Kick-off: small camera quadcopter

A toy brand that sells only through its own web shop wants a small camera quadcopter for beginners, age eight and up. Plan for 100,000 a year. Most buyers will fly it indoors or in a garden in dry, calm weather, and will hit things.

What it has to do:
- Film at 720p to a removable memory card while it flies.
- Hover for 0.115 h (6.9 minutes) on one charge, taking 14.5 W. The brand's charging lead is fixed, so the battery is 3.7 V nominal and charges outside the craft.
- Still climb at the end of the flight, with the battery down to 3.4 V under load.
- Answer its controller at 50 m in the open, and show the pilot which end is the nose, at dusk too.
- Weigh no more than 150 g ready to fly, and fit within 350 x 350 x 80 mm, fully assembled, for the brand's parcel insert.
- Bump a wall or a table leg at 1 m/s, at any point round its edge, with no blade touched and nothing bent.
- Take a skidding landing that loads one side of the landing gear with five times the craft's weight.
- Survive a 1 m drop in its parcel and fly straight from the box.

The brand would rather post a spare than take a return. The buyer must change the battery without tools, and a propeller or any outer part that breaks in a crash with one small screwdriver. A jammed propeller must not burn out the craft.

EN 71, EN IEC 62115 and the EU and US radio rules apply.

We have our own toolroom, assembly lines, plastics presses and printing, with regular suppliers for castings, sheet metal, wire goods, turned parts, foam, textiles, circuit boards, motors, batteries and packaging.

## Design

**What four rotors have to lift**

I start from a mass budget of 110 g. When I add up the pieces I get about 126 g, plus some 3 g of leads. That is over my budget but under the 150 g limit, so I use 129 g for every load.

Each rotor then carries 32 g, or 0.32 N. A rotor of 133 mm diameter sweeps 0.0139 m², and the ideal hover power is 0.32^1.5 / √(2 x 1.2 x 0.0139) = 1.0 W. A small moulded propeller reaches perhaps 55 % of ideal, so I expect 1.8 W at each shaft and 7 W for four.

The simple alternative is a 65 mm propeller straight on each motor. Ideal power rises as the diameter falls, to 2.0 W each. At the same 55 % that is 14.5 W at the shafts, the whole allowance before any motor loss. The large propeller straight on a small motor fails too: it needs 3.8 mN m, which at 0.75 mN m per amp is 5 A and 15 W of heat in a 0.6 ohm winding. So I take large propellers with one gear stage.

The rotors stand on a 138 mm square, which leaves 5 mm between blade tips. The 350 mm limit would allow propellers of about 150 mm, but arms and guards would grow with them, and I am already over my mass budget. Like rotors sit on a diagonal, so speeding up one diagonal yaws the craft.

**A drive that keeps its own gear centres**

The motor is a bought coreless brushed type, 8.5 x 20 mm. Ten teeth drive 53 at module 0.3, a ratio of 5.3. In a hover the motor gives 3.8 / (5.3 x 0.9) = 0.8 mN m, which takes about 1.2 A with its idle current. The board limits each motor to 2.1 A, worth (2.1 - 0.12) x 0.75 x 5.3 x 0.9 = 7 mN m at the rotor. The tooth force is then only 7 / 7.95 = 0.9 N. Teeth this small suffer from wrong centres, not from load.

I could mould the motor seat and bearing tube into the lower shell. But ABS creeps round a warm motor, and one poor bore would scrap the whole shell. A separate holder of 30 % glass-filled nylon carries both, with the centres at 9.45 mm and ±0.06 mm on position. Two flanged bronze bushes sit at the ends of its 23 mm tube. The 1.97 mm shaft has 0.03 mm of play in them, which lets a blade tip move about 0.08 mm up or down. The shaft is hardened 420 stainless steel. The wheel is acetal and the pinion nylon, two plastics that can run together dry.

In flight the wheel's hub pushes up on the lower bush. The propeller seats on a flat and is held by one cross screw. With that screw out, the shaft and wheel drop through a 17.2 mm window under the pod; the wheel is 16.3 mm across. The window also lets in carpet fluff, which can stop teeth this fine. That stays open: the drive must be run over carpet before release, and if it clogs, the window needs a removable lid, which isn't in the model yet.

**Shells that open where the leads lie**

Tubular arms on a central box would mean threading four leads through each arm. I use two ABS shells that part along the middle of the arms, so the leads are pressed into forks in the open lower shell before it is closed. At 100,000 a year moulding is the obvious process. The shell walls are 0.9 mm, drafted from the seam.

The upper shell stops 77 mm out, and each pod has its own cover. A cover guides the top of the bearing tube with about 0.04 mm of play. In a single top moulding, a 0.1 % change in shrinkage would move a pod 98 mm from the centre by 0.1 mm and bind the tube. Separate covers avoid that, at the price of two hands of cover and eight more screws. A red snap-on collar ties the two shells together at each arm's neck.

**Keeping walls away from the blades**

A full duct round each rotor would protect best, but it is a tall ring that adds mass where I have none to spare. I use an open guard: a rim over 125° of the outer side on two forked struts. It is polypropylene, which bends a long way before it breaks. A rib runs under every bar, because a flat 0.9 mm strip would fold. The struts stay low until they are past the blade tips, then rise to the rim. Against a flat wall the blades stay nearly 20 mm inside the rims. Between two neighbouring guards an 80 mm gap stays open, and a table leg can reach the blades there.

At 1 m/s the craft carries 0.5 x 0.129 x 1² = 65 mJ. I estimate that a guard takes 60 to 80 mJ at the middle of its rim before it reaches the blades, but only 35 mJ at the rim's ends. Local yielding may start at 5 to 7 N. Thicker bars would help and would cost hover time.

Two polypropylene skids of open channel section stand 108 mm apart over their outer edges and keep the camera 20 mm off the floor. Five times the weight is 6.3 N sideways; I estimate that a leg starts to yield near 10 N.

**Battery, board and camera**

One 500 mAh pouch cell holds 0.5 x 3.7 = 1.85 Wh. At 14.5 W, using 90 % of it, that is 0.115 h. It lies in a belly bay behind a hinged door with a spring latch, and its keyed plug pair draws out on its leads to be parted by hand. With all motors at their limit the current is 4 x 2.1 + 0.26 = 8.7 A, inside the 9 A plug and the 10 A cell.

The flight board lies level above the bay, with the motion sensor, the 2.4 GHz radio and a current reading for each motor. A motor that stays at its limit for half a second stops all four. The wire aerial runs up under the canopy. Motor, light, camera and switch leads each have a different plug. Lights under the arms are red at the front and green at the rear, and the propellers are red in front and black behind. The bought 720p camera looks 15° down from a case on the battery door, with its card slot at the rear.

**Putting it together**

Motors, pinions and bushes go into their holders on the bench. Lenses, light boards, switch and flight board go into the lower shell, then the holders, and the leads are plugged in. The upper shell and covers close it. Each shaft comes up from below and is held until its propeller is screwed on. Guards, collars, skids, cell and door follow. A new motor means opening the shells, so that is a workshop job.

**Against the targets**

- Size: met, 310 x 310 x 72.5 mm against 350 x 350 x 80 mm.
- Mass: met at about 129 g, though 19 g over my own budget.
- Hover of 0.115 h at 14.5 W: to be tested. The sum comes out at just 0.115 h, with nothing in hand.
- Climb at 3.4 V: to be tested. I estimate 148 g of lift, only 15 % over the weight.
- Bump at 1 m/s: missed. It is marginal at the middle of a rim, at its ends the limit is about 0.7 m/s, and a table leg that enters between two guards meets the blades. A link must clip neighbouring rims together across each gap, and the rims must be resized to take 65 mJ at any point and spring back. Both add mass, and the hover already takes its whole 14.5 W, so as much must come off other parts, and hover and climb must be worked out again.
- Skidding landing: to be tested, with an estimated 10 N against 6.3 N.
- Jammed propeller: missed at low throttle. The cut-off acts at 2.1 A, and below 2.1 x 0.6 = 1.3 V a blocked motor draws less, so it stays on and heats. The board must also compare each motor's current with its throttle, and the cut-off is then to be tested.
- 720p film to a card: met by the bought module.
- Range of 50 m, and the nose seen at dusk: to be tested.
- Parcel drop, toy safety and radio rules: to be tested.
- Charging outside the craft: the 3.7 V cell comes out for it, but the brand must still tell us whether its lead fits the BT2.0 plug.
- Battery without tools: met. Spares with one small screwdriver: met for a propeller or guard (one screw), a skid or the camera's case (two), a motor cover (three, once its propeller is off) and the upper shell (eight, once the collars are pulled off), which also frees the lenses, but missed for the battery door and the lower shell, whose pressed pins make them workshop jobs. The hinge pin must become a screw, and the lower shell must be posted with drives, lights, switch and flight board already fitted, which makes it a dear spare. None of the changes named in this list is in the model yet: it still has unlinked guards with the rims at their old size, no mass taken off other parts, and a pressed hinge pin.

design.py (build123d, millimetres) builds the pieces and their assembly, and ends with product, the parts list, where each made piece names the folder of its shop programs. Its other words: bodies: what moves as one, the first standing still; joins: how the copies of a body hold; joints: a tree, each at 0 in the pose drawn; after: joints that move first; holds_by: the pair that keeps a setting, or hand, or load; lifted: off the floor for this move; flexible: thin and springy; stops: copies that meet at the end of a range; couples: gears, screws, belts and cables; cables: drawn only; order: each copy with the way it comes from, and how far; show: about six seconds of the product at work; limbs: a latch, tab or flap that bends as part of its piece; yearly: how many are made in a year; spec: the ratings, loads, sizes and flows of such a product; drives: what moves each axis; balances: it walks, flies, swims or balances; tolerances: datums, sizes and fits that matter, by piece. Part 1 of 2:

FILE: design.py
import functools
import math
from bisect import bisect
from itertools import accumulate

from build123d import *

# Pieces of the airframe have z = 0 on the seam between the shells. The red propellers are at the front, +y.

# ---- Layout
SEAM = 48  # seam above the floor
ROTOR_PITCH = 138  # the four rotors stand on a square
REACH = ROTOR_PITCH / math.sqrt(2)  # centre to rotor, along an arm
ARMS = [(135, -1), (45, 1), (315, -1), (225, 1)]  # heading and hand of the arms: front left, front right, rear right, rear left
SPIN = [-1, 1, -1, 1]  # 1: anticlockwise from above
BLADE_ANGLES = [40, 146, 216, 317]
WALL, COVER_WALL = 0.9, 1
DRAFT, FINE_DRAFT, SHUT_DRAFT = 1.0, 0.6, 3.5  # the last where the mould's halves shut on each other
CORNER_R = WALL / 2  # inside corners of the lower shell

# ---- Skin. Rows: station, from, to (across), bottom, top, fullness, widest line
HULL = [(y, -w, w, -d, h, (2.5, 4), 0) for y, w, d, h in [
    (-49.5, 20.5, 16, 11), (-16, 23.3, 16, 11.5), (0, 21.7, 16, 12), (16, 23.5, 16, 11.7), (34, 21.5, 16, 11), (48.5, 19.5, 15.5, 10)]]
HULL_ENDS = dict(start=(21, "dome"), end=(9, "dome"))
CANOPY = [(y, -w, w, -3, h, 2.3, -3) for y, w, h in [
    (-42, 18.5, 18), (-14, 18, 18.5), (0, 15.5, 18), (15, 13.5, 16.5), (28, 13, 15), (44.5, 12.5, 13.5)]]
CANOPY_ENDS = dict(start=(20, "dome"), end=(9, "dome"))
ARM = [(r, waist, nose, -d, h, n, 0) for r, waist, nose, d, h, n in [
    (12, -7, 7, 6, 6, 2.5), (22, -8.8, 8.6, 8, 8, 2.5), (32, -8.8, 8.4, 8, 8, 2.5), (44, -8.9, 7.1, 6.8, 6.6, 2.5),
    (56, -9.3, 5.1, 5.5, 5.5, 2.5), (64, -9.3, 5.1, 5.5, 5.5, 2.5), (73, -9.3, 5.1, 5.5, 5.5, 2.5), (80, -9.9, 7.3, 6, 6.2, 2.6),
    (86, -11.2, 11.4, 6.4, 7, 2.8), (91, -12.8, 13.2, 6.5, 7.5, 3), (108.8, -13.4, 13.6, 6.5, 7.5, 3)]]
POD_R = 13.6
NECK_Y, NECK_HALF, NECK_H = -2.1, 7.2, 5.5  # the arm's section under the collar
ROOT_BLEND, CANOPY_BLEND = 5, 4
ARM_VENTS, ARM_VENT = [(42.5, -2.4), (42.5, -5)], (8.4, 1.2)  # two slots in the top of each arm
BELLY = -13.5  # flat underside
LENGTHWISE = Plane(origin=(0, 0, 0), x_dir=(0, 1, 0), z_dir=(0, 0, 1))

# ---- Pod
NUB_AT, NUB_R, NUB_TOP = (110, 2.8), 2.8, 5  # screw boss at the arm's tip
TURRET_R, TURRET_TOP = 5.3, 9.3  # round the bearing tube
CAP_AT, CAP_R, CAP_TOP = -10.5, 6.9, 12.5  # hump over the motor, inboard of the rotor
COVER_AT, COVER_GAP = 77.5, 0.2  # the pod's top is a cover of its own, from this seam outward
COVER_SCREWS = [(80.8, NECK_Y + way * 4.4) for way in (1, -1)]  # driven from above
CASE_R, CASE_MOTOR_R, CASE_BOTTOM = 10, 6.4, -18.6  # gear case at its bottom
GEAR_WINDOW_D = 17.2  # shaft and gear slide out through it
GUARD_SEAT = -7
GUARD_SCREW_AT = -20.5

# ---- Screws: thread-forming, cross recess 00
SCREW_D, PILOT_D, CLEAR_D, BOSS_D, WELL_D = 1.4, 1.1, 1.6, 3.2, 3.2
SHELL_SCREW_L, BOARD_SCREW_L, CAMERA_SCREW_L, SKID_SCREW_L = 5, 4, 6, 6
SPIGOT, HEAD_SEAT, LEAD_IN = 0.8, -2, 0.3  # each boss enters its screw's well from behind; the heads bear here
BODY_SCREWS = [(-8, 41), (8, 41), (-9, -38.5), (9, -38.5)]
ARM_SCREW_AT = (68, NECK_Y)

# ---- Leads in the arms: pressed in pairs into forks below the seam
MOTOR_LEAD_D, LIGHT_LEAD_D, LEAD_Z = 0.8, 0.6, -1.3
MOTOR_LANE, MOTOR_FORKS, LIGHT_LANE, LIGHT_FORK = 2, (73, 58), -6.2, 34

# ---- Drive
MODULE, PINION_TEETH, GEAR_TEETH, SHIFT, BACKLASH = 0.3, 10, 53, 0.3, 0.06
CENTRES = MODULE * (PINION_TEETH + GEAR_TEETH) / 2  # as moulded: motor and bush spread the holder a little as they are pressed in
CENTRES_ZONE = 0.12  # position of the motor's seat from the lower bush's; within it the teeth stay in mesh, and free
RATIO = GEAR_TEETH / PINION_TEETH
MOTOR_D, MOTOR_L, MOTOR_SHAFT_D, MOTOR_SHAFT_L, MOTOR_NOSE_D, MOTOR_FACE = 8.5, 20, 1, 5, 3, -12
MOTOR_SEAT, MOTOR_GRIP = 2.8, MOTOR_L / 2
PINION_L, PINION_Z = 3.5, -16.9
GEAR_FACE, GEAR_Z, GEAR_WEB, GEAR_HUB_D, GEAR_HUB = 2, -16.3, 0.9, 4.4, (-17.6, -13.7)
BUSH_BORE, BUSH_D, BUSH_L, BUSH_FLANGE_D, BUSH_FLANGE = 2, 4, 2, 5, 0.5
TUBE_D, TUBE, TUBE_PLAY = 5.7, (-13, 10), 0.06  # at its ends; its top is piloted in the cover
EAR_AT, EAR_R, EAR_T, PIN_D, EAR_CRUSH = (-7.5, 8.4), 1.9, 1.5, 1.4, 0.04  # the ears are pressed on pins, and the cover clamps them
SHAFT_D, SHAFT_TOP, SHAFT_HEAD_D, SHAFT_HEAD_T, KNURL_D = 1.97, 21.5, 3, 0.7, 2.1
FLAT_Y, FLAT_Z = 0.7, 14.5  # the flat on the shaft's top clocks the propeller
BUSH_PRESS, EAR_PRESS, PIN_PRESS, MOTOR_PRESS, PINION_PRESS = 0.06, 0.04, 0.03, 0.08, 0.07  # interference; a bush's is at the floor of its drafted seat

# ---- Propeller. Rows: radius, leading edge, trailing edge, blade angle, thickness
PROP_Z, HUB_D, HUB = 22, 5.8, (10.8, 24.5)
BLADE = [(0, -6, 6, 0, 1.6), (5, -5.9, 6.3, 7.5, 1.6), (10, -5.8, 7.9, 16, 1.4), (15, -5.7, 11.6, 21, 1.25), (20.5, -5.6, 14.8, 22, 1.15),
         (27, -5.5, 13.7, 20.5, 1.1), (40, -5.3, 11, 17, 1), (52, -5.1, 8.5, 14.5, 0.9), (61, -4.9, 6.6, 13, 0.85),
         (64.5, -4.1, 5.3, 12.5, 0.8), (66.5, -1.6, 2.4, 12, 0.8)]
BLADE_EDGE, CAMBER = 0.55, 0.045
PROP_SCREW_D, PROP_SCREW_L, PROP_SCREW_Z, PROP_SCREW_SEAT, CROSS_HOLE_D = 1.2, 5, 18, 2.4, 1.3

# ---- Guard: centre lines from the rotor's axis, x outward
RIM_CENTRE, RIM_R, RIM_W, RIM_END = 3, 81.5, 5, 62.5
HORN_R, HORN_TURN = 6, 150  # the rim's ends turn back toward the forks
STRUT_W, STRUT_ROOT, FORK, BRACE_MID, BRACE_END = 4.8, (3, 7), (42.5, 37), (62, 34), 19.5
ROOT_T, GUARD_T, RIM_T, TAB_T = 1.35, 0.9, 1.1, 1.6  # the bars at the root, the knee and the rim; the screw's tab
RIB_W, RIB_ROOT_H, RIB_KNEE_H, RIM_RIB_H = 0.8, 5.9, 4.3, 2.4  # a rib runs under every bar
DISH_FLAT, DISH_KNEE, DISH_RISE, DISH_STEEP, DISH_BEND = 13, 66, 8, 40, 10  # the struts stay low until past the blade tips, then rise to the rim
SLEEVE_T, SLEEVE_H = 0.9, 7
SLEEVE_FOOT = Plane(Pos(0, 0, GUARD_SEAT - SLEEVE_H) * Rot(0, 14, 0))  # the sleeve is deepest at the struts

# ---- Collar
COLLAR_AT, COLLAR_BAND, COLLAR_SWEEP, COLLAR_T, COLLAR_GRIP = 58.5, 7.8, 5.2, 1.6, 0.7
KEY_W, KEY_L = 1.2, 3.5

# ---- Skid
SKID_W, SKID_X, SKID_RAIL, SKID_BEND, SKID_SPLAY = 4.4, 52, 29, 6.5, 36  # in plan: half the straight rail, its corners, and the legs' heading
SKID_H, SKID_WALL, SKID_KNEE, SKID_SLOPE = 3.8, 0.9, 6, 56  # a channel, open underneath
FOOT_T, FOOT_R, FOOT_L, FOOT_PEG_AT, FOOT_PEG_D = 2.2, 2.6, 4.5, 5.2, 2  # each leg ends in a foot with a peg and a screw
FOOT_SOCKET_D, FOOT_CLEAR_D = 2.35, 1.8  # they take up the scatter from foot to foot; the screw's hole is ISO 273 coarse
SKID_RISE = SEAM + BELLY - FOOT_T
SKID_HEEL = FOOT_L + SKID_RISE / math.tan(math.radians(SKID_SLOPE))  # from the screw to where the leg would meet the floor
SKID_RUN = SKID_HEEL + SKID_KNEE * math.tan(math.radians(SKID_SLOPE / 2))
FOOT = Pos(SKID_X - SKID_BEND, SKID_RAIL) * Rot(0, 0, SKID_SPLAY) * Pos(-SKID_RUN, SKID_BEND)

# ---- Lights
LIGHT_AT, LIGHT_SEAT, WINDOW, LENS_FLANGE, LENS_DEPTH = (45, -0.9), -3.6, (15, 5.4), (20, 7.4), 4
LIGHT_BOARD, LIGHT_PINS, LIGHT_PIN_D, LIGHT_PADS = (20, 6, 0.8), 8.4, 1.1, [(-5.2, 0.85), (-5.2, -0.85)]
LENS_WALL = 1
LIGHT_Z = LIGHT_SEAT + LENS_WALL

# ---- Battery bay and door
BAY_W, BAY_Y, BAY_ROOF = 26, (-31, 26.8), -4.5
CELL, CELL_Z, CELL_PAD, PULL_TAB = (25, 42, 7.5), BELLY + 0.4, (5, 1.5, 5), (10, 25, 0.1)
CELL_Y, CELL_END = BAY_Y[1] - CELL[1] / 2, BAY_Y[1] - CELL[1]
CELL_RIB_X = 9.5
STOP_W, STOP_T, STOP_GAP = 6, 1.2, 1.1  # a padded stop behind each rear corner of the cell
DOOR_T, DOOR_LAP = 1.2, 1.2
DOOR_VENT, DOOR_VENTS, DOOR_RIB = (19, 8.6, 1.5), [-10, 0.2, 18], (54, 1.1, 2.5)
HINGE_Y, HINGE_Z, HINGE_PIN_D, HINGE_PIN_L, LUG_W, KNUCKLE_W, DOOR_OPEN = 31, -15.6, 1.5, 16, 2.5, 4.5, 90
LUG_X = (HINGE_PIN_L - LUG_W) / 2
LATCH_W, LATCH_T, LATCH_TOP, LATCH_BARB, LATCH_PUSH = 8, 1.6, -2.5, 0.75, 8
LATCH_ROOT = BAY_Y[0] + 2.3 + LATCH_T  # inner face of the leg that stands on the door
SUPPLY_AT, SUPPLY_SECTION, SUPPLY_PITCH = (-1, -21, -11.3), (6.4, 3.8), 2.6  # BT2.0 plug pair, tucked in behind the cell on its leads
SUPPLY_SOCKET_L, SUPPLY_GRIP_L, SUPPLY_NOSE, SUPPLY_KEY, SUPPLY_LEAD_D = 7, 5, (3.5, 5.2, 2.6), 0.9, 1.3
LEAD_HOLE_AT, LEAD_GRIP_AT, CAMERA_LEAD_D = (12, 35), (15, 35), 1.1

# ---- Flight board
BOARD, BOARD_Y, BOARD_Z = (28, 46, 0.8), -5.5, 0
BOARD_HOLES = [(-11.5, 15), (11.5, 15), (-11.5, -13), (11.5, -13)]
MOTOR_SOCKETS = [(-11, 9.3), (11, 9.3), (11, -7.7), (-11, -7.7)]
LIGHT_SOCKETS = [(-11, 3.7), (11, 3.7), (11, -2.1), (-11, -2.1)]
CAMERA_SOCKET, SWITCH_SOCKET = (0, 14.8), (9.6, -26)
SWITCH_PINS = 4  # the outer two are wired; this plug fits no other socket
SOCKET_PITCH, SOCKET_W, SOCKET_H, PLUG_PROUD = 1.25, 3.2, 4.2, 0.8  # 1.25 mm keyed wire-to-board series
LIGHT_PITCH, LIGHT_SOCKET_W = 1, 2.9  # JST SH, surface-mounted: too small for a motor's plug
SUPPLY_PADS = [(-11.2, -25.6), (-11.2, -22.4)]  # plus, minus
AERIAL_PAD = (5, -26.8)

# ---- Power switch: in a cradle under the tail, with its lever through the skin
SWITCH_BODY, SWITCH_LEVER, SWITCH_TRAVEL, SWITCH_PITCH, SWITCH_PIN_L = (8.5, 3.7, 3.5), (2, 1.5, 5), 2, 2.5, 3.2
SWITCH_AT, SWITCH_SEAT = (0, -42.5), -8.8
SWITCH_Z = SWITCH_SEAT + SWITCH_BODY[2]

# ---- Camera
CAMERA = [(-19, -10, 10, -5.5, 5.5, 3.2, 0), (-8, -11, 11, -6.2, 6, 3.2, 0), (4, -11, 11, -6.8, 6, 3.2, 0), (19, -9, 9, -6.8, 6, 3, 0)]
CAMERA_ENDS = dict(start=(3.5, "flat"), end=(3.5, "flat"))
CAMERA_Y, CAMERA_Z, CAMERA_TILT, CAMERA_BOARD_T, BARREL_D = 7, -21.3, 15, 0.8, 6
CAMERA_SCREWS = [(-5, 2), (5, 2)]
CAMERA_WALL = 1.1
CAMERA_SEAT = CAMERA_BOARD_T / 2 + CAMERA_WALL
CAMERA_PORT_AT, CARD = (6.4, 9), (11, 15, 1)  # the camera's own socket; microSD card
CAMERA_PORT = Plane((*CAMERA_PORT_AT, -0.45), x_dir=(0, 1, 0), z_dir=(1, 0, 0)).location


# ---- Shapes that several pieces share
def section(x, y0, y1, z0, z1, n, mid, slope):
    """The outline across X at x: y0 to y1 wide at height mid, z0 to z1 high. n: 2 an ellipse, 3 full; (above, below) if they differ."""
    y, half, edges = (y0 + y1) / 2, (y1 - y0) / 2, []
    for high, power in zip((z1 - mid, z0 - mid), n if isinstance(n, tuple) else (n, n)):
        if abs(high) < 1e-6:
            edges.append(Edge.make_line((x, y1, mid), (x, y0, mid)))
            continue
        lean = min(slope * abs(high), 0.6 * half)
        turns = [k * math.pi / 400 for k in range(401)]
        rise = [abs(math.sin(t)) ** (2 / power) if 0 < k < 400 else 0 for k, t in enumerate(turns)]
        fine = [Vector(x, y + (half - lean * r) * math.copysign(abs(math.cos(t)) ** (2 / power), math.cos(t)), mid + high * r) for t, r in zip(turns, rise)]
        run = [0, *accumulate((b - a).length for a, b in zip(fine, fine[1:]))]
        spots = [(bisect(run, s := run[-1] * k / 12) - 1, s) for k in range(1, 12)]
        points = [fine[0], *(fine[i] + (fine[i + 1] - fine[i]) * ((s - run[i]) / (run[i + 1] - run[i])) for i, s in spots), fine[-1]]
        ways = [Vector(0, 0, way * high).normalized() * (run[-1] / 12) for way in (1, -1)]
        edges.append(Edge.make_spline(points, ways, parameters=list(range(13)), scale=False))
    return Wire(edges)


def rounded(row, depth, how):
    """Rows that close an end over depth: a "dome", or "flat" with an edge of that radius."""
    x, y0, y1, z0, z1, n, mid = row
    y, out = (y0 + y1) / 2, []
    for f in (0.12, 0.2, 0.3, 0.4, 0.5, 0.6, 0.7, 0.8, 0.87, 0.93, 0.97, 0.99, 1):
        k, edge = (f, 0) if how == "dome" else (1, abs(depth) * (1 - f))
        out.append((x + depth * (1 - math.sqrt(1 - f * f)), y + (y0 - y) * k + edge, y + (y1 - y) * k - edge, mid + (z0 - mid) * k + edge, mid + (z1 - mid) * k - edge, n, mid))
    return out


def resampled(rows, steps, count):
    """Rows at even steps, on curves that pass through the given ones and never overshoot them."""
    rates = [[(v - u) / h for u, v in zip(a, b)] for a, b, h in zip(rows, rows[1:], steps)]
    slopes = [rates[0], *([2 * p * q / (p + q) if p * q > 0 else 0 for p, q in zip(a, b)] for a, b in zip(rates, rates[1:])), rates[-1]]
    out = []
    for i in range(count):
        s, k = i * sum(steps) / (count - 1), 0
        while k < len(steps) - 1 and s > steps[k]:
            s, k = s - steps[k], k + 1
        t, h = s / steps[k], steps[k]
        out.append([(1 + 2 * t) * (1 - t) ** 2 * a + t * (1 - t) ** 2 * h * p + t * t * (3 - 2 * t) * b + t * t * (t - 1) * h * q for a, b, p, q in zip(rows[k], rows[k + 1], slopes[k], slopes[k + 1])])
    return out


def body(rows, inset=0.0, start=None, end=None, at=Plane.XY, count=32):
    """A smooth solid along X through rows, with draft from its widest line; with inset, the same so much smaller all round."""
    def slope(rows, k, i):
        a, b = rows[max(k - 1, 0)], rows[min(k + 1, len(rows) - 1)]
        return (b[i] - a[i]) / (b[0] - a[0])

    rows = [(r[0], *(r[i] + (r[i] != r[6]) * inset * math.hypot(1, slope(rows, k, i)) * (1 if i % 2 else -1) for i in range(1, 5)), *r[5:]) for k, r in enumerate(rows)]
    for way, how in ((1, start), (-1, end)):
        first, *rest = rows[::way]
        first = (first[0] + way * inset, *first[1:])
        rows = ((rounded(first, way * (how[0] - inset), how[1]) if how else [first]) + rest)[::way]
    steps = [math.hypot(b[0] - a[0], max(abs(v - u) for u, v in zip(a[1:5], b[1:5]))) for a, b in zip(rows, rows[1:])]
    rows = resampled([(*r[:5], *(r[5] if isinstance(r[5], tuple) else (r[5], r[5])), r[6]) for r in rows], steps, count)
    steep = [min(math.hypot(1, max(abs(slope(rows, k, 1)), abs(slope(rows, k, 2)))), 4) for k in range(count)]
    return Solid.make_loft([at * section(*r[:5], (r[5], r[6]), r[7], math.tan(math.radians(1.5)) * s) for r, s in zip(rows, steep)])


def peg(d, tip, root, draft=DRAFT):
    """A boss, pin or cored hole along z: d across at its tip, growing toward its root."""
    return Solid.make_cone(d / 2, d / 2 + abs(root - tip) * math.tan(math.radians(draft)), abs(root - tip), Plane((0, 0, tip), z_dir=(0, 0, root - tip)))


def spigot(d, tip, root, draft=DRAFT):
    """A peg with a lead-in at its tip."""
    with BuildPart() as boss:
        add(peg(d, tip, root, draft))
        chamfer(boss.edges().sort_by(Axis.Z)[-1 if tip > root else 0], LEAD_IN)
    return boss.part


def rod(d, z0, z1):
    return Solid.make_cylinder(d / 2, abs(z1 - z0), Plane((0, 0, min(z0, z1))))


def drafted(outline, tip, root, edge=0.0, draft=DRAFT):
    """A block along z: outline(0) at its tip, outline(more) toward its root; edge rounds the tip."""
    with BuildPart() as block:
        extrude(Pos(0, 0, root) * outline(abs(root - tip) * math.tan(math.radians(draft))), amount=abs(root - tip), dir=(0, 0, tip - root), taper=draft)
        if edge:
            fillet(block.edges().group_by(Axis.Z)[-1 if tip > root else 0], edge)
    return block.part


def pad(length, width, corner=0.0):
    """An oblong outline for drafted()."""
    def outline(more):
        with BuildSketch() as sketch:
            if corner:
                RectangleRounded(length + 2 * more, width + 2 * more, corner + more)
            else:
                Rectangle(length + 2 * more, width + 2 * more)
        return sketch.sketch
    return outline


def drop(r0, r1, apart):
    """An outline for drafted(): a circle at the origin and one inboard of it, joined by tangents."""
    def outline(more):
        a, b, sin = r0 + more, r1 + more, (r0 - r1) / apart
        cos = math.sqrt(1 - sin * sin)
        with BuildSketch() as sketch:
            with BuildLine():
                big = ThreePointArc((-a * sin, -a * cos), (a, 0), (-a * sin, a * cos))
                small = ThreePointArc((-apart - b * sin, b * cos), (-apart - b, 0), (-apart - b * sin, -b * cos))
                Line(big @ 1, small @ 0)
                Line(small @ 1, big @ 0)
            make_face()
        return sketch.sketch
    return outline


def oval(length, width):
    return lambda more: Pos((length - width) / 2, 0) * drop(width / 2, width / 2, length - width)(more)


def on_arms(r, across=0.0, z=0.0):
    """The same place on each arm; across counts toward the nose or tail."""
    return [Rot(0, 0, heading) * Pos(r, hand * across, z) for heading, hand in ARMS]


def either_side(places, x, y=0.0):
    return [place * Pos(way * x, way * y) for place in places for way in (1, -1)]


PODS = on_arms(REACH)
NUB_TURN = math.degrees(math.atan2(NUB_AT[1], NUB_AT[0] - REACH))
NUBS = [place * Rot(0, 0, hand * NUB_TURN) for place, (_, hand) in zip(on_arms(*NUB_AT), ARMS)]
SHELL_SCREWS = [*(Pos(*at) for at in BODY_SCREWS), *on_arms(*ARM_SCREW_AT), *NUBS]
COVER_BOSSES = [place for at in COVER_SCREWS for place in on_arms(*at)]
HOLDER_PINS = either_side(on_arms(REACH + EAR_AT[0]), 0, EAR_AT[1])
GUARD_SCREWS = on_arms(REACH + GUARD_SCREW_AT)
LIGHTS = on_arms(*LIGHT_AT)
FEET = [Rot(0, 0, turn) * Pos(FOOT.position.X, way * FOOT.position.Y) * Rot(0, 0, way * SKID_SPLAY) for turn in (0, 180) for way in (1, -1)]
STOPS = [Pos(way * (BAY_W - STOP_W) / 2, CELL_END - STOP_GAP) for way in (1, -1)]


@functools.cache
def arm_body(inset):
    """The front right arm with its pod."""
    return body(ARM, inset, end=(POD_R, "dome"), at=Plane.XY.rotated((0, 0, 45)), count=40)


@functools.cache
def skin(inset):
    """Hull and four arms, blended at the roots."""
    hull, arm = body(HULL, inset, at=LENGTHWISE, **HULL_ENDS), arm_body(inset)
    arms = [arm, arm.mirror(Plane.XZ), arm.mirror(Plane.YZ), arm.rotate(Axis.Z, 180)]
    whole = hull.fuse(*arms).solid()
    return whole.fillet(ROOT_BLEND + inset, new_edges(hull, *arms, combined=whole))


@functools.cache
def upper_form(inset):
    """The upper shell's outside as a solid; with inset WALL, its room."""
    canopy = body(CANOPY, inset, at=LENGTHWISE, **CANOPY_ENDS)
    whole = skin(inset).fuse(canopy).solid()
    with BuildPart() as form:
        add(whole.fillet(CANOPY_BLEND + inset, [e for e in new_edges(skin(inset), canopy, combined=whole) if e.center().Z > 3]))
        split(bisect_by=Plane.XY.offset(-inset / 2), keep=Keep.TOP)
    return form.part


@functools.cache
def cover_form(inset):
    """The top of an arm along x, with turret and hump; with inset COVER_WALL, its room."""
    with BuildPart() as cap:
        add(peg(2 * (CAP_R - inset), CAP_TOP - inset, 1, 2))
        fillet(cap.edges().sort_by(Axis.Z)[-1], 3 - inset)
    with BuildPart() as form:
        add(arm_body(inset).rotate(Axis.Z, -45))
        with Locations((REACH, 0)):
            add(drafted(drop(TURRET_R - inset, TURRET_R - inset, CENTRES), TURRET_TOP - inset, 2, 1.6 - inset, 2).fuse(Pos(CAP_AT, 0) * cap.part))
        split(bisect_by=Plane.XY.offset(-inset / 2), keep=Keep.TOP)
    return form.part


@functools.cache
def lower_form(inset):
    """The lower shell's outside as a solid, with the battery bay; with inset WALL, its room."""
    case = drafted(drop(CASE_R - inset, CASE_MOTOR_R - inset, CENTRES), CASE_BOTTOM + inset, -0.5, CORNER_R if inset else 1.2)
    bay = drafted(pad(BAY_W + 2 * inset, BAY_Y[1] - BAY_Y[0] + 2 * inset, 0.8 + inset), BAY_ROOF + inset, BELLY - 1, CORNER_R + inset)
    with BuildPart() as form:
        add(skin(inset))
        with Locations(*[foot * Pos(FOOT_PEG_AT + 0.5, 0) for foot in FEET]):  # pads for the skids' feet
            add(drafted(drop(FOOT_R + 0.2 - inset, FOOT_R + 0.2 - inset, FOOT_PEG_AT), BELLY - 5, -4))
        fillet(form.edges(Select.NEW), CORNER_R + inset)
        split(bisect_by=Plane.XY.offset(BELLY + inset), keep=Keep.TOP)
        if inset:
            fillet(form.faces().filter_by(GeomType.PLANE).sort_by(Axis.Z)[0].edges(), CORNER_R)
        with Locations(*PODS):
            add(case)
        fillet(form.edges(Select.NEW), CORNER_R + inset)
        with Locations((0, sum(BAY_Y) / 2)):
            add(bay, mode=Mode.SUBTRACT)
        if inset:
            fillet(form.edges(Select.NEW), CORNER_R)
        split(bisect_by=Plane.XY.offset(inset / 2), keep=Keep.BOTTOM)
    return form.part


# ---- Airframe
def make_upper_shell():
    light_posts = either_side(LIGHTS, LIGHT_PINS)
    post_tip = LIGHT_Z + LIGHT_BOARD[2]
    light_core = peg(LIGHT_PIN_D, 10, post_tip, FINE_DRAFT).fuse(peg(LIGHT_PIN_D, post_tip + 0.5, post_tip, 35))
    switch_ribs = either_side([Pos(*SWITCH_AT)], SWITCH_PITCH + 1.3)
    switch_rib = drafted(pad(WALL, SWITCH_BODY[1] - 0.7), SWITCH_Z, 12, draft=FINE_DRAFT)
    end = 2 * COVER_AT - COVER_GAP
    with BuildPart() as room:
        add(upper_form(WALL))
        with Locations(*SHELL_SCREWS[:8]):  # screw bosses
            add(peg(BOSS_D, -SPIGOT, 20), mode=Mode.SUBTRACT)
        with Locations(*light_posts):  # they hold the light boards down
            add(peg(BOSS_D, post_tip, 10) - light_core, mode=Mode.SUBTRACT)
        with Locations(*switch_ribs):  # they hold the switch in its cradle
            add(switch_rib, mode=Mode.SUBTRACT)
    with BuildPart() as shell:
        add(upper_form(0))
        Box(end, end, 50, rotation=(0, 0, 45), mode=Mode.INTERSECT)  # the arms end at the motor covers
        add(room.part, mode=Mode.SUBTRACT)
        with Locations(*SHELL_SCREWS[:8]):
            add(spigot(BOSS_D, -SPIGOT, 0))
        with Locations(*light_posts):
            add(peg(BOSS_D, post_tip, 0) - light_core)
        with Locations(*switch_ribs):
            add(split(switch_rib, Plane.XY, Keep.BOTTOM, Mode.PRIVATE))
        with Locations(*SHELL_SCREWS[:8]):
            add(rod(PILOT_D, -SPIGOT, HEAD_SEAT + SHELL_SCREW_L + 0.8), mode=Mode.SUBTRACT)
        with BuildSketch(Plane.XY.offset(NECK_H - 2)):
            with Locations(*on_arms(COLLAR_AT + KEY_L / 2, NECK_Y)):
                Rectangle(KEY_L + 0.4, KEY_W + 0.2)  # takes the collar's key
            with Locations(*[place for at in ARM_VENTS for place in on_arms(*at)]):
                SlotOverall(*ARM_VENT)
        extrude(amount=5, mode=Mode.SUBTRACT)
    return shell.part


@functools.cache
def make_right_motor_cover():
    """For the front right and rear left arms."""
    nub = Pos(*NUB_AT) * Rot(0, 0, NUB_TURN)
    ears = either_side([Pos(REACH + EAR_AT[0], 0)], 0, EAR_AT[1])
    pin_core = peg(PIN_D, 10, -1, FINE_DRAFT).fuse(peg(PIN_D + 0.1, LEAD_IN, -1, 30))
    with BuildPart() as room:
        add(cover_form(COVER_WALL))
        with Locations(*COVER_SCREWS):
            add(peg(BOSS_D + 0.2 + 2 * COVER_WALL, 0, CAP_TOP), mode=Mode.SUBTRACT)
        with Locations(*ears):  # they clamp the motor holder's ears
            add(peg(BOSS_D + 0.2, -EAR_CRUSH, 10) - pin_core, mode=Mode.SUBTRACT)
        with Locations(*either_side([Pos(REACH - CENTRES, 0)], 0, MOTOR_D / 2 + 0.8)):  # they keep the motor from creeping out of mesh
            add(drafted(pad(COVER_WALL, 3), MOTOR_FACE + MOTOR_L + 0.3, CAP_TOP), mode=Mode.SUBTRACT)
    with BuildPart() as cover:
        add(cover_form(0))
        split(bisect_by=Plane.YZ.offset(COVER_AT + COVER_GAP / 2), keep=Keep.TOP)
        with Locations(nub):
            add(drafted(drop(NUB_R, NUB_R, 4), NUB_TOP, 0, 1.5))
        add(room.part, mode=Mode.SUBTRACT)
        with Locations(*ears):
            add(peg(BOSS_D + 0.2, -EAR_CRUSH, 0.5) - pin_core)
        with Locations(nub):
            add(spigot(BOSS_D, -SPIGOT, 0))
            add(rod(PILOT_D, -SPIGOT, HEAD_SEAT + SHELL_SCREW_L + 0.8), mode=Mode.SUBTRACT)
        with Locations(*COVER_SCREWS):
            add(peg(WELL_D, -HEAD_SEAT, CAP_TOP + 1), mode=Mode.SUBTRACT)
            add(rod(CLEAR_D, 0, -HEAD_SEAT), mode=Mode.SUBTRACT)
            add(peg(BOSS_D + 0.2, SPIGOT, 0, 3), mode=Mode.SUBTRACT)
        with Locations((REACH, 0)):  # pilot for the bearing tube
            add(rod(TUBE_D + TUBE_PLAY, TURRET_TOP - 2, TURRET_TOP + 1), mode=Mode.SUBTRACT)
            add(peg(TUBE_D + TUBE_PLAY, TURRET_TOP - COVER_WALL + LEAD_IN, TURRET_TOP - COVER_WALL - 0.1, 35), mode=Mode.SUBTRACT)
        with BuildSketch(Plane.XY.offset(CAP_TOP - 2)):
            with Locations((REACH + CAP_AT + 0.5, 0)):
                with GridLocations(2.3, 0, 3, 1):
                    SlotOverall(4, 1.1, rotation=90)  # motor vents
        extrude(amount=3, mode=Mode.SUBTRACT)
    return cover.part


def make_left_motor_cover():
    with BuildPart() as cover:
        add(make_right_motor_cover().mirror(Plane.XZ))
    return cover.part


def lead_fork(lead_d):
    """A rib with a flared slot that pinches two leads side by side."""
    half = [(lead_d - 0.05, LEAD_Z - lead_d / 2), (lead_d - 0.02, -0.5), (lead_d + 0.5, 0.1)]
    with BuildPart() as fork:
        add(drafted(pad(WALL, 5.2), -0.1, -9, draft=FINE_DRAFT))
        with BuildSketch(Plane.YZ):
            Polygon(*half, *[(-y, z) for y, z in half[::-1]], align=None)
        extrude(amount=1, both=True, mode=Mode.SUBTRACT)
    return fork.part


def switch_cradle():
    """Four walls round the switch, and a ledge under each of its ends."""
    length, width = SWITCH_BODY[0] + 0.1, SWITCH_BODY[1] + 0.1
    with BuildPart() as cradle:
        add(drafted(pad(length + 2 * WALL, width + 2 * WALL), SWITCH_Z - 0.9, BELLY))
        add(drafted(pad(length, width), SWITCH_SEAT, SWITCH_Z, draft=2), mode=Mode.SUBTRACT)
        add(drafted(pad(length - 2.2, width - 0.3), BELLY, SWITCH_SEAT), mode=Mode.SUBTRACT)
    return cradle.part


def lower_room():
    """The hollow of the lower shell, round its bosses, seats and ribs."""
    with BuildPart() as room:
        add(lower_form(WALL))
        with Locations(*LIGHTS):  # seats for the lenses
            add(drafted(oval(WINDOW[0] + 2 * WALL, WINDOW[1] + 2 * WALL), LIGHT_SEAT, -8), mode=Mode.SUBTRACT)
        fillet(room.edges(Select.NEW), CORNER_R)
        with BuildPart(mode=Mode.SUBTRACT):
            with Locations(*on_arms(COLLAR_AT + 2, NECK_Y)):  # cross ribs under the leads
                add(drafted(pad(0.9, 2 * NECK_HALF + 1), -2.2, -6))
            with Locations(*[place for r in MOTOR_FORKS for place in on_arms(r, MOTOR_LANE)]):
                add(lead_fork(MOTOR_LEAD_D))
            with Locations(*on_arms(LIGHT_FORK, LIGHT_LANE)):
                add(lead_fork(LIGHT_LEAD_D))
        fillet([e for e in room.edges(Select.NEW) if e.length > 3 * WALL], CORNER_R)
        with Locations(*SHELL_SCREWS[:8]):  # screw wells
            add(peg(WELL_D + 2 * WALL, 0, -18), mode=Mode.SUBTRACT)
        with Locations(*HOLDER_PINS):
            add(peg(BOSS_D, -EAR_T, CASE_BOTTOM, FINE_DRAFT), mode=Mode.SUBTRACT)
        with Locations(*COVER_BOSSES):
            add(peg(BOSS_D, 0, -6.5), mode=Mode.SUBTRACT)
        with Locations(*GUARD_SCREWS):
            add(peg(BOSS_D, -2, -8), mode=Mode.SUBTRACT)
        with Locations(*FEET):
            add(peg(BOSS_D, BELLY + 5.5, BELLY), mode=Mode.SUBTRACT)
        with Locations(*BOARD_HOLES):
            add(peg(BOSS_D, BOARD_Z, BAY_ROOF), mode=Mode.SUBTRACT)
        with Locations(*either_side([Pos(0, SWITCH_SOCKET[1])], BAY_W / 2)):  # they prop the board's rear corners
            add(drafted(pad(WALL, 3), BOARD_Z, BAY_ROOF), mode=Mode.SUBTRACT)
        with Locations(SWITCH_AT):
            add(switch_cradle(), mode=Mode.SUBTRACT)
        with Locations((0, (BAY_Y[0] - 1.7 + LATCH_ROOT + LATCH_T + 0.8) / 2)):  # room for the door's latch, whose barb lies on the belly's inside
            add(drafted(pad(LATCH_W + 1, LATCH_ROOT + LATCH_T + 0.8 - BAY_Y[0] + 1.7), BELLY + WALL, 0, draft=SHUT_DRAFT))
        with Locations(*BOARD_HOLES):
            add(rod(PILOT_D, BOARD_Z + 0.2, BOARD_Z + BOARD[2] - BOARD_SCREW_L - 0.55))
        with Locations(*COVER_BOSSES):
            add(rod(PILOT_D, 0.2, -HEAD_SEAT - SHELL_SCREW_L - 0.6))
        with Locations(*SHELL_SCREWS):
            add(peg(BOSS_D + 0.2, -SPIGOT, 0.2, 3))
    return room.part


def lower_outside():
    """The lower shell as a solid, with all that shows from below."""
    with BuildPart() as lug:
        add(drafted(pad(LUG_W, 4), HINGE_Z - 2, BELLY + 0.5))
        fillet(lug.edges().group_by(Axis.Z)[0].filter_by(Axis.X), 1.8)
    with BuildPart() as outside:
        add(lower_form(0))
        with Locations(*NUBS):
            add(drafted(drop(NUB_R, NUB_R, 4), GUARD_SEAT, 0))
        with Locations(*GUARD_SCREWS):
            add(peg(BOSS_D + 0.6, GUARD_SEAT, -3))
        with Locations((LUG_X, HINGE_Y), (-LUG_X, HINGE_Y)):
            add(lug.part)
        with Locations(*[stop * Pos(math.copysign(0.25, stop.position.X), -STOP_T / 2 - 0.05) for stop in STOPS]):  # they stand on the bay's roof and side walls
            add(drafted(pad(STOP_W + 0.5, STOP_T), BELLY + 0.8, BAY_ROOF + 0.2, draft=FINE_DRAFT))
        with BuildSketch(Plane.XY.offset(BAY_ROOF)):
            with Locations((CELL_RIB_X, CELL_Y), (-CELL_RIB_X, CELL_Y)):
                SlotOverall(CELL[1] - 6, WALL, rotation=90)  # the cell lies under these ribs
        extrude(amount=CELL_Z + CELL[2] + 0.1 - BAY_ROOF)
        fillet([e for e in outside.edges(Select.LAST) if abs(e.center().Z - BAY_ROOF) < 0.01 and abs(abs(e.center().X) - CELL_RIB_X) < WALL], WALL / 4)
        with Locations(*SHELL_SCREWS):
            add(peg(WELL_D, HEAD_SEAT, -18).fuse(rod(CLEAR_D, HEAD_SEAT, -SPIGOT + 0.3)), mode=Mode.SUBTRACT)
        with Locations(*GUARD_SCREWS):
            add(rod(PILOT_D, GUARD_SEAT, GUARD_SEAT - TAB_T + SHELL_SCREW_L + 0.6), mode=Mode.SUBTRACT)
        with Locations(*FEET):
            add([rod(PILOT_D, BELLY, BELLY - FOOT_T + SKID_SCREW_L + 0.7), Pos(FOOT_PEG_AT, 0) * rod(FOOT_SOCKET_D, BELLY, BELLY + WALL + 0.3)], mode=Mode.SUBTRACT)
        with Locations(*PODS):
            add(rod(GEAR_WINDOW_D, CASE_BOTTOM, CASE_BOTTOM + WALL + 0.3), mode=Mode.SUBTRACT)
        with Locations(*LIGHTS):
            add(drafted(oval(*WINDOW), LIGHT_SEAT + 0.1, -10), mode=Mode.SUBTRACT)
        with BuildSketch(Plane.XY.offset(BAY_ROOF)):  # in the bay's roof: vents, and the way for the supply socket and its leads
            with Locations((0, CELL_Y + 0.5)):
                with GridLocations(0, 12.5, 1, 3):
                    RectangleRounded(17.5, 11, 1.5)
            with Locations((0, SUPPLY_AT[1] - 2.2)):
                RectangleRounded(BAY_W - 1.6, 10, 1)
            with Locations((0, CELL_END - 2)):
                RectangleRounded(BAY_W - 2 * STOP_W - 0.6, 6, 1)
        extrude(amount=WALL + 0.3, mode=Mode.SUBTRACT)
        with BuildSketch(Plane.XY.offset(BELLY)):
            with Locations(LEAD_HOLE_AT):
                RectangleRounded(3.6, 6.2, 0.6)  # the camera's plug passes here
            with Locations((LEAD_GRIP_AT[0] - 1, LEAD_GRIP_AT[1])):
                SlotCenterToCenter(2, CAMERA_LEAD_D - 0.05)  # and its lead is pressed into this slit
            with Locations((0, 37)):
                with GridLocations(2.4, 0, 3, 1):
                    SlotOverall(4, 1.2, rotation=90)  # vents
        extrude(amount=WALL + 1, mode=Mode.SUBTRACT)
        with Locations(SWITCH_AT):
            add(drafted(pad(SWITCH_LEVER[0] + SWITCH_TRAVEL + 1, SWITCH_LEVER[1] + 1, 0.4), SWITCH_SEAT, BELLY), mode=Mode.SUBTRACT)
        with Locations((0, HINGE_Y, HINGE_Z)):
            Cylinder((HINGE_PIN_D - PIN_PRESS) / 2, HINGE_PIN_L + 1, rotation=(0, 90, 0), mode=Mode.SUBTRACT)
    return outside.part


def lower_pins():
    """What stands above the seam: pins for the motor holders, and spigots for the covers."""
    pin = rod(PIN_D, -EAR_T, 0).fuse(peg(PIN_D - 0.4, 1.6, 0, math.degrees(math.atan(0.2 / 1.6))))
    cover_spigot = spigot(BOSS_D - 0.03, SPIGOT, 0) - rod(PILOT_D, 0, SPIGOT)
    return [place * pin for place in HOLDER_PINS] + [place * cover_spigot for place in COVER_BOSSES]


def make_lower_shell():
    outside, room, pins = lower_outside(), lower_room(), lower_pins()
    with BuildPart() as shell:
        add(outside)
        add(room, mode=Mode.SUBTRACT)
        add(pins)
    return shell.part


def chevron(start, length):
    """The collar's plan: a band that points inboard."""
    slope = COLLAR_SWEEP / (NECK_HALF + COLLAR_T)
    with BuildPart() as band:
        with BuildSketch():
            Polygon(*[(start + x + slope * abs(y), y) for x, y in [(0, -12), (length, -12), (length, 0), (length, 12), (0, 12), (0, 0)]], align=None)
        extrude(amount=12, both=True)
    return band.part


def make_collar():
    stations, lean = (-1, COLLAR_BAND + COLLAR_SWEEP + 1), 0.2  # it thins outboard, for draft
    jaw, jaw_z = NECK_HALF - COLLAR_GRIP, -3.3

    def sleeve(more, way):
        return Solid.make_loft([section(x, -NECK_HALF - m, NECK_HALF + m, -NECK_H - m, NECK_H + m, 2.5, 0, 0.026) for x, m in zip(stations, (more, more + way * lean))])

    with BuildPart() as collar:
        add(sleeve(COLLAR_T + 0.1, -1))
        add(sleeve(0.03, 1), mode=Mode.SUBTRACT)
        for x, m in zip(stations, (0, lean)):  # open underneath, with a lead-in to each jaw
            with BuildSketch(Plane.YZ.offset(x)):
                half = [(jaw + m, -1), (jaw + m, jaw_z + m), (jaw + 1 + m, jaw_z - 1.2 + m), (12, jaw_z - 1.2 + m), (12, -12)]
                Polygon(*half[::-1], *[(-y, z) for y, z in half], align=None)
        loft(mode=Mode.SUBTRACT)
        with Locations((KEY_L / 2 - 0.5, 0, NECK_H)):  # keeps it in its place on the arm
            Box(KEY_L + 1, KEY_W, 1.6)
        add(chevron(0, COLLAR_BAND), mode=Mode.INTERSECT)
    return collar.part


def dish(above, below):
    """What lies between two heights over the guard's middle surface; each is one height, or three: at the root, the knee and the rim."""
    flat, brim = GUARD_SEAT - GUARD_T / 2, RIM_R + RIM_W + 2
    knee = flat + (DISH_KNEE - DISH_FLAT) * math.tan(math.radians(DISH_RISE))
    high = knee + (brim - DISH_KNEE) * math.tan(math.radians(DISH_STEEP))

    def line(lift):
        a, b, c = lift if isinstance(lift, tuple) else (lift,) * 3
        c = b + (c - b) * (brim - DISH_KNEE) / (RIM_R - DISH_KNEE)
        return FilletPolyline((0, flat + a), (DISH_FLAT, flat + a), (DISH_KNEE, knee + b), (brim, high + c), (2 * RIM_R, high + c), radius=DISH_BEND)

    with BuildPart() as shape:
        with BuildSketch(Plane.XZ):
            with BuildLine() as profile:
                top, bottom = line(above), line(below)
                add([top, bottom])
                Line(top @ 0, bottom @ 0)
                Line(top @ 1, bottom @ 1)
            make_face()
        revolve(axis=Axis.Z)
    return shape.part.rotate(Axis.Z, 180).translate((RIM_CENTRE, 0, 0))


def sleeve_outline(more):
    """The gear case's outline at the foot of the guard's sleeve, and so much more."""
    more += (GUARD_SEAT - SLEEVE_H - CASE_BOTTOM) * math.tan(math.radians(DRAFT))
    return drop(CASE_R + more, CASE_MOTOR_R + more, CENTRES)


def make_guard():
    def on_rim(r, angle):
        return Vector(RIM_CENTRE, 0) + Vector(r, 0).rotate(Axis.Z, angle)

    with BuildLine() as rim:
        bow = CenterArc((RIM_CENTRE, 0), RIM_R, -RIM_END, 2 * RIM_END)
        turn = CenterArc(on_rim(RIM_R - HORN_R, RIM_END), HORN_R, RIM_END, HORN_TURN)
        horn = TangentArc(turn @ 1, Vector(FORK) + (0, 0.2), tangent=turn % 1)
        mirror([turn, horn], about=Plane.XZ)
    with BuildLine() as brace:
        ThreePointArc(FORK, BRACE_MID, on_rim(RIM_R, BRACE_END))
    with BuildSketch() as fork:
        SlotArc(brace.wire(), STRUT_W)
        SlotCenterPoint((Vector(STRUT_ROOT) + FORK) / 2, FORK, STRUT_W)
        mirror(about=Plane.XZ)
    with BuildSketch() as plan:
        SlotArc(rim.wire(), RIM_W)
        add(fork.sketch)
        crotches = [v for v in plan.vertices() if min((Vector(v.X, abs(v.Y)) - p).length for p in (FORK, on_rim(RIM_R, BRACE_END))) < 2 * STRUT_W]
        fillet(crotches, 1.5)
    with BuildPart() as web:
        extrude(plan.sketch, amount=40, both=True)
        add(dish((GUARD_T / 2, GUARD_T / 2, RIM_T / 2), (GUARD_T / 2 - ROOT_T, -GUARD_T / 2, -RIM_T / 2)), mode=Mode.INTERSECT)
        flanks = web.faces().filter_by(lambda f: abs(f.normal_at().Z) < 0.01)
        fillet([e for e in flanks.edges() if abs(e.tangent_at().Z) < 0.99], 0.3)
    with BuildPart() as rib:
        strut = Vector(FORK) - STRUT_ROOT
        with Locations(Pos(Vector(STRUT_ROOT) + strut / 2) * Rot(0, 0, math.degrees(math.atan2(strut.Y, strut.X)))):
            add(drafted(oval(strut.length + RIB_W, RIB_W), GUARD_SEAT - SLEEVE_H - 1, 5, draft=FINE_DRAFT))
        with BuildSketch(Plane.XY.offset(16)):
            SlotArc(brace.wire(), RIB_W + 0.42)
        extrude(amount=-24, taper=FINE_DRAFT)
        add(dish(0, tuple(-GUARD_T / 2 - h for h in (RIB_ROOT_H, RIB_KNEE_H, RIM_RIB_H - 0.3))), mode=Mode.INTERSECT)
    with BuildPart() as rim_rib:
        with BuildSketch():
            SlotArc(bow, RIB_W + 0.05)
        extrude(amount=16)
        with BuildSketch(Plane.XY.offset(16)):
            SlotArc(Wire([turn, horn]), RIB_W + 0.35)
        horn_rib = extrude(amount=-22, taper=FINE_DRAFT)
        mirror(horn_rib, about=Plane.XZ)
        add(dish(0, -GUARD_T / 2 - RIM_RIB_H), mode=Mode.INTERSECT)
    with BuildPart() as sleeve:  # slides over the gear case
        add(drafted(sleeve_outline(0.05 + SLEEVE_T), GUARD_SEAT - SLEEVE_H, GUARD_SEAT))
        split(bisect_by=SLEEVE_FOOT, keep=Keep.TOP)
    with BuildPart() as guard:
        add(web.part)
        add([rib.part, rib.part.mirror(Plane.XZ)])
        add(rim_rib.part)
        add(sleeve.part)
        with BuildSketch(Plane.XY.offset(GUARD_SEAT)):
            SlotCenterPoint((GUARD_SCREW_AT + 3, 0), (GUARD_SCREW_AT, 0), 5)
        extrude(amount=-TAB_T)
        add(drafted(sleeve_outline(0.05), GUARD_SEAT - SLEEVE_H, GUARD_SEAT + 1), mode=Mode.SUBTRACT)
        with Locations((GUARD_SCREW_AT, 0)):
            Hole(CLEAR_D / 2)
    return guard.part


def skid_bar(inset, below=0.0):
    """Half of a skid's bar, from the rail's middle up past the foot; with inset, its hollow."""
    floor, slope = -SEAM, math.radians(SKID_SLOPE)
    corner_end, knee_end, top = [(FOOT * Pos(x, 0, floor + z)).position for x, z in (
        (SKID_RUN, 0), (SKID_RUN - SKID_KNEE * math.sin(slope), SKID_KNEE * (1 - math.cos(slope))), (SKID_HEEL - (SKID_RISE + 5) / math.tan(slope), SKID_RISE + 5))]
    half, high = SKID_W / 2 - inset, SKID_H - inset
    with BuildPart() as bar:
        with BuildLine() as path:
            rail = Line((SKID_X, 0, floor), (SKID_X, SKID_RAIL, floor))
            corner = TangentArc(rail @ 1, corner_end, tangent=rail % 1)
            TangentArc(corner_end, knee_end, tangent=corner % 1)
            Line(knee_end, top)
        with BuildSketch(Plane.XZ.shift_origin(rail @ 0)) as arch:
            Polygon((-half - 0.05 * below, -below), (half + 0.05 * below, -below), (half - 0.05 * high, high), (0.05 * high - half, high), align=None)
            fillet(arch.vertices().group_by(Axis.Y)[-1], half - 0.4)
        sweep(path=path.wire())
    return bar.part


def make_skid():
    with BuildPart() as hollow:
        add(skid_bar(SKID_WALL, 0.5))
        split(bisect_by=Plane.XY.offset(BELLY - FOOT_T), keep=Keep.BOTTOM)
    with BuildPart() as foot:
        add(drafted(drop(FOOT_R, FOOT_R, FOOT_L + 1), BELLY, BELLY - FOOT_T))
        split(bisect_by=Plane.YZ.offset(-FOOT_L - 0.1), keep=Keep.TOP)
    with BuildPart() as skid:
        add(skid_bar(0))
        split(bisect_by=Plane.XY.offset(BELLY), keep=Keep.BOTTOM)
        with Locations(FOOT * Rot(0, 0, 180)):
            add(foot.part)
        add(hollow.part, mode=Mode.SUBTRACT)
        with Locations(FOOT):
            add(Pos(FOOT_PEG_AT, 0) * spigot(FOOT_PEG_D - 0.05, BELLY + 1.6, BELLY))
            add(rod(FOOT_CLEAR_D, BELLY - FOOT_T, BELLY), mode=Mode.SUBTRACT)
        mirror(about=Plane.XZ)
    return skid.part


# ---- Drive
def make_motor_holder():
    ears, sleeve_d = [(EAR_AT[0], way * EAR_AT[1]) for way in (1, -1)], MOTOR_D + 1.7
    with BuildPart() as bore:  # a round seat grips the can's front, and four ribs go on from it to the can's middle
        add(peg(MOTOR_D - MOTOR_PRESS, MOTOR_FACE + MOTOR_SEAT, 0))
        with Locations((0, 0, MOTOR_FACE)):
            with PolarLocations(MOTOR_D / 2, 4, 45):
                Box(1, 0.8, MOTOR_GRIP, align=(Align.CENTER, Align.CENTER, Align.MIN), mode=Mode.SUBTRACT)
        add(rod(MOTOR_D - MOTOR_PRESS, MOTOR_FACE, MOTOR_FACE + MOTOR_GRIP))
        add(peg(MOTOR_D - MOTOR_PRESS, MOTOR_FACE + MOTOR_GRIP - 0.6, MOTOR_FACE + MOTOR_GRIP, 12))
    with BuildPart() as holder:
        with BuildSketch(Plane.XY.offset(-EAR_T)):
            with Locations(*ears):
                Circle(EAR_R)
            Polygon((EAR_AT[0] - 1.3, -EAR_AT[1]), (EAR_AT[0] + 1.3, -EAR_AT[1]), (0, -2.5), (0, 2.5), (EAR_AT[0] + 1.3, EAR_AT[1]), (EAR_AT[0] - 1.3, EAR_AT[1]), (-CENTRES - 1, 0), align=None)
        extrude(amount=EAR_T, dir=(0, 0, 1), taper=DRAFT)
        for end in TUBE:
            add(spigot(TUBE_D, end, -EAR_T, FINE_DRAFT))
        with Locations((-CENTRES, 0)):
            add(peg(sleeve_d, TUBE[0], 0, FINE_DRAFT))
        with Locations((-CENTRES / 2 + 1.1, 0)):
            add(drafted(pad(2.6, 0.9), TUBE[0] + 0.5, -EAR_T, draft=FINE_DRAFT))  # web between tube and sleeve
        for end, way in zip(TUBE, (1, -1)):
            add(peg(BUSH_D - 0.35, -EAR_T, end, FINE_DRAFT), mode=Mode.SUBTRACT)
            add(peg(BUSH_D - BUSH_PRESS, end + way * (BUSH_L + 0.2), end, FINE_DRAFT), mode=Mode.SUBTRACT)
            add(peg(BUSH_D - BUSH_PRESS, end + way * 0.35, end, 20), mode=Mode.SUBTRACT)
        with Locations((-CENTRES, 0)):
            add(bore.part, mode=Mode.SUBTRACT)
            add(peg(MOTOR_D, -0.6, 0, 25), mode=Mode.SUBTRACT)
            add(rod(6, TUBE[0], MOTOR_FACE), mode=Mode.SUBTRACT)  # the pinion passes
        with Locations(*ears):
            add(rod(PIN_D - EAR_PRESS, -EAR_T, 0), mode=Mode.SUBTRACT)
    return holder.part

def toothed(teeth, shift, tip_r):
    """Involute teeth of 20 degrees; one points along +x."""
    pressure = math.radians(20)
    base_r, root_r = MODULE * teeth / 2 * math.cos(pressure), MODULE * (teeth / 2 - 1.35 + shift)

    def flank(r, way):
        roll = math.acos(min(base_r / r, 1))
        half = (math.pi / 2 + 2 * shift * math.tan(pressure) - BACKLASH / 2 / MODULE) / teeth + math.tan(pressure) - pressure - math.tan(roll) + roll
        return Vector(r * math.cos(half), way * r * math.sin(half))

    low = max(base_r, root_r)
    with BuildSketch() as wheel:
        with BuildLine() as tooth:
            for way in (1, -1):
                Spline([flank(low + (tip_r - low) * (k / 4) ** 1.5, way) for k in range(5)])
                if low > root_r:
                    Line(flank(root_r, way), flank(low, way))
            RadiusArc(flank(tip_r, 1), flank(tip_r, -1), tip_r)
            RadiusArc(flank(root_r, -1).rotate(Axis.Z, 360 / teeth), flank(root_r, 1), root_r)
        make_face([edge.rotate(Axis.Z, k * 360 / teeth) for k in range(teeth) for edge in tooth.edges()])
    return wheel.sketch


def make_pinion():
    with BuildPart() as pinion:
        extrude(toothed(PINION_TEETH, SHIFT, MODULE * (PINION_TEETH / 2 + 1 + SHIFT) - 0.02), amount=PINION_L, dir=(0, 0, 1))
        add(spigot(MODULE * (PINION_TEETH + 2 + 2 * SHIFT) + 0.1, 0, PINION_L), mode=Mode.INTERSECT)  # the teeth's ends lead into mesh
        Hole((MOTOR_SHAFT_D - PINION_PRESS) / 2)
        chamfer(pinion.edges().filter_by(GeomType.CIRCLE).filter_by(lambda e: e.radius < MOTOR_SHAFT_D / 2), 0.12)
    return pinion.part


def make_main_gear():
    rim_r = MODULE * GEAR_TEETH / 2 - 1.4
    with BuildPart() as gear:
        extrude(Pos(0, 0, GEAR_Z) * toothed(GEAR_TEETH, -SHIFT, MODULE * (GEAR_TEETH / 2 + 1 - SHIFT)), amount=GEAR_FACE, dir=(0, 0, 1))
        add(spigot(MODULE * (GEAR_TEETH + 2 - 2 * SHIFT) + 0.1, GEAR_Z + GEAR_FACE, GEAR_Z), mode=Mode.INTERSECT)  # the teeth's ends lead into mesh
        for face, way in ((GEAR_Z, 1), (GEAR_Z + GEAR_FACE, -1)):
            add(peg(2 * rim_r - 0.2, face + way * (GEAR_FACE - GEAR_WEB) / 2, face, 10), mode=Mode.SUBTRACT)
        for end in GEAR_HUB:
            add(peg(GEAR_HUB_D, end, GEAR_Z + GEAR_FACE / 2))
        with PolarLocations((rim_r + GEAR_HUB_D / 2) / 2, 6):
            Hole(1.4)
        Hole((KNURL_D - 0.08) / 2)
        chamfer(gear.edges().filter_by(GeomType.CIRCLE).filter_by(lambda e: e.radius < KNURL_D / 2), 0.2)
    return gear.part


def make_propeller_shaft():
    # The straight knurl under the gear is drawn as a plain band
    head, knurl_top = GEAR_HUB[0], GEAR_HUB[1] - 0.5
    with BuildPart() as shaft:
        with BuildSketch(Plane.XZ):
            Polygon((0, head - SHAFT_HEAD_T), (SHAFT_HEAD_D / 2, head - SHAFT_HEAD_T), (SHAFT_HEAD_D / 2, head), (KNURL_D / 2, head), (KNURL_D / 2, knurl_top),
                    (SHAFT_D / 2, knurl_top + 0.2), (SHAFT_D / 2, SHAFT_TOP - 0.3), (SHAFT_D / 2 - 0.3, SHAFT_TOP), (0, SHAFT_TOP), align=None)
        revolve(axis=Axis.Z)
        with Locations((0, FLAT_Y, FLAT_Z)):
            Box(SHAFT_D, SHAFT_D, SHAFT_TOP, align=(Align.CENTER, Align.MIN, Align.MIN), mode=Mode.SUBTRACT)
        with Locations((0, 0, PROP_SCREW_Z)):
            Cylinder(CROSS_HOLE_D / 2, 2 * SHAFT_D, rotation=(90, 0, 0), mode=Mode.SUBTRACT)
    return shaft.part


def blade_rows():
    """Both blades of the clockwise propeller, from tip to tip."""
    steps = [math.hypot(b[0] - a[0], 2 * (b[1] - a[1]), 2 * (b[2] - a[2])) for a, b in zip(BLADE, BLADE[1:])]
    rows = resampled(BLADE, steps, 22)
    return [(-r, -trail, -lead, -angle, t) for r, lead, trail, angle, t in rows[:0:-1]] + rows


def blade_line(r, y0, y1, angle, edge, middle):
    """A cambered line across the blade, lifted by edge at its ends and by middle halfway."""
    camber = CAMBER * (y1 - y0) * min(abs(r) / 15, 1)
    return [Vector(r, y, PROP_Z - y * math.tan(math.radians(angle)) + lift) for y, lift in ((y0, edge), ((y0 + y1) / 2, camber + middle), (y1, edge))]


def make_propeller_cw():
    sections = []
    for r, y0, y1, angle, t in blade_rows():
        top, bottom = (blade_line(r, y0, y1, angle, way * BLADE_EDGE / 2, way * t / 2) for way in (1, -1))
        sections.append(Wire([Edge.make_spline(top, parameters=[0, 1, 2]), Edge.make_line(top[2], bottom[2]), Edge.make_spline(bottom[::-1], parameters=[0, 1, 2]), Edge.make_line(bottom[0], top[0])]))
    with BuildPart() as hub:
        add(peg(HUB_D - 0.3, HUB[0], PROP_Z, 0.75))
        add(peg(HUB_D - 0.3, HUB[1], PROP_Z, 3.4))
        fillet(hub.edges().sort_by(Axis.Z)[-1], 1.5)
    with BuildPart() as bore:  # its floor sits on the shaft's end and its flat on the shaft's, which lines the screw's holes up
        add(rod(BUSH_BORE, HUB[0], SHAFT_TOP))
        with BuildSketch(Plane.YZ):
            Polygon((FLAT_Y + 0.02, SHAFT_TOP), (FLAT_Y + 0.02, FLAT_Z + 1.2), (BUSH_BORE, FLAT_Z - 2), (BUSH_BORE, SHAFT_TOP), align=None)
        extrude(amount=BUSH_BORE, both=True, mode=Mode.SUBTRACT)
    with BuildPart() as propeller:
        add(Solid.make_loft(sections))
        add(hub.part)
        add(bore.part, mode=Mode.SUBTRACT)
        add(peg(BUSH_BORE, HUB[0] + 0.3, HUB[0], 40), mode=Mode.SUBTRACT)
        with Locations(Pos(0, 0, PROP_SCREW_Z) * Rot(-90, 0, 0)):  # the screw goes through hub and shaft
            add(rod(0.8 * PROP_SCREW_D, -HUB_D, HUB_D), mode=Mode.SUBTRACT)
            add(rod(2.6, PROP_SCREW_SEAT, HUB_D), mode=Mode.SUBTRACT)
    return propeller.part


def make_propeller_ccw():
    with BuildPart() as propeller:
        add(make_propeller_cw().mirror(Plane.XZ))
    return propeller.part


# ---- Lights
def make_lens():
    length, width = WINDOW[0] - 0.3, WINDOW[1] - 0.3
    with BuildPart() as lens:
        add(drafted(oval(length, width), -LENS_DEPTH, 0, 2))
        with BuildSketch():
            SlotOverall(*LENS_FLANGE)
        extrude(amount=LENS_WALL)
        add(drafted(oval(length - 2 * LENS_WALL, width - 2 * LENS_WALL), LENS_WALL - LENS_DEPTH, LENS_WALL, 1), mode=Mode.SUBTRACT)
        with Locations((LIGHT_PINS, 0), (-LIGHT_PINS, 0)):
            add(peg(LIGHT_PIN_D - 0.1, LENS_WALL + 2, LENS_WALL, 1.5))
    return lens.part


def make_light_board():
    with BuildPart() as board:
        with BuildSketch():
            RectangleRounded(*LIGHT_BOARD[:2], 1.5)
            with Locations((LIGHT_PINS, 0), (-LIGHT_PINS, 0)):
                Circle(LIGHT_PIN_D / 2 + 0.05, mode=Mode.SUBTRACT)
            with Locations(*LIGHT_PADS):
                Circle(0.3, mode=Mode.SUBTRACT)
        extrude(amount=LIGHT_BOARD[2])
    return board.part


# ---- Flight board
def socket_pins(count, pitch=SOCKET_PITCH):
    return [((k - (count - 1) / 2) * pitch, 0) for k in range(count)]


def side_sockets(places):
    return [Pos(x, y) * Rot(0, 0, math.copysign(90, x)) for x, y in places]


def make_flight_board():
    with BuildPart() as board:
        with BuildSketch():
            with Locations((0, BOARD_Y)):
                RectangleRounded(*BOARD[:2], 2)
            with Locations(*BOARD_HOLES):
                Circle(CLEAR_D / 2, mode=Mode.SUBTRACT)
            with Locations(*[place * Pos(*pin) for place in side_sockets(MOTOR_SOCKETS) for pin in socket_pins(2)], *[Pos(*CAMERA_SOCKET) * Pos(*pin) for pin in socket_pins(3)],
                           *[Pos(*SWITCH_SOCKET) * Pos(*pin) for pin in socket_pins(SWITCH_PINS)], Pos(*AERIAL_PAD)):
                Circle(0.25, mode=Mode.SUBTRACT)
            with Locations(*SUPPLY_PADS):
                Circle(0.55, mode=Mode.SUBTRACT)
        extrude(amount=BOARD[2])
    return board.part


# ---- Door and camera
def latch_outline():
    """The door's U-shaped spring latch seen from the side: thumb tab, barb, bow and root. The barb's face is eased to swing clear."""
    y, root, ledge, top = BAY_Y[0], LATCH_ROOT, BELLY + WALL + 0.1, LATCH_TOP
    return [(y + 0.2, BELLY - 2.8), (y + 0.2 + LATCH_T, BELLY - 2.8), (y + 0.25 + LATCH_T, ledge), (root - 1, top - LATCH_T), (root, top - LATCH_T), (root + 0.2, BELLY - DOOR_T),
            (root + 0.3 + LATCH_T, BELLY - DOOR_T), (root + 0.3 + LATCH_T, BELLY), (root + LATCH_T, top - 0.5), (root + LATCH_T - 0.5, top), (y + 1.9, top), (y + 1.35, top - 0.6), (y + 0.5, ledge + 3.2),
            (y - 0.15 - LATCH_BARB, ledge + 0.6), (y - 0.15 - LATCH_BARB, ledge + 0.25), (y + 0.1, ledge)]


def latch_flanks():
    """The latch's width, with draft each way from the door's face; above it, the mould shuts along these flanks."""
    with BuildPart() as block:
        with BuildSketch(Plane.XZ):
            top = LATCH_TOP + 0.5
            half = [(LATCH_W / 2 - 0.05, BELLY - 3), (LATCH_W / 2, BELLY), (LATCH_W / 2 - (top - BELLY) * math.tan(math.radians(SHUT_DRAFT)), top)]
            Polygon(*half, *[(-x, z) for x, z in half[::-1]], align=None)
        extrude(amount=50, both=True)
    return block.part
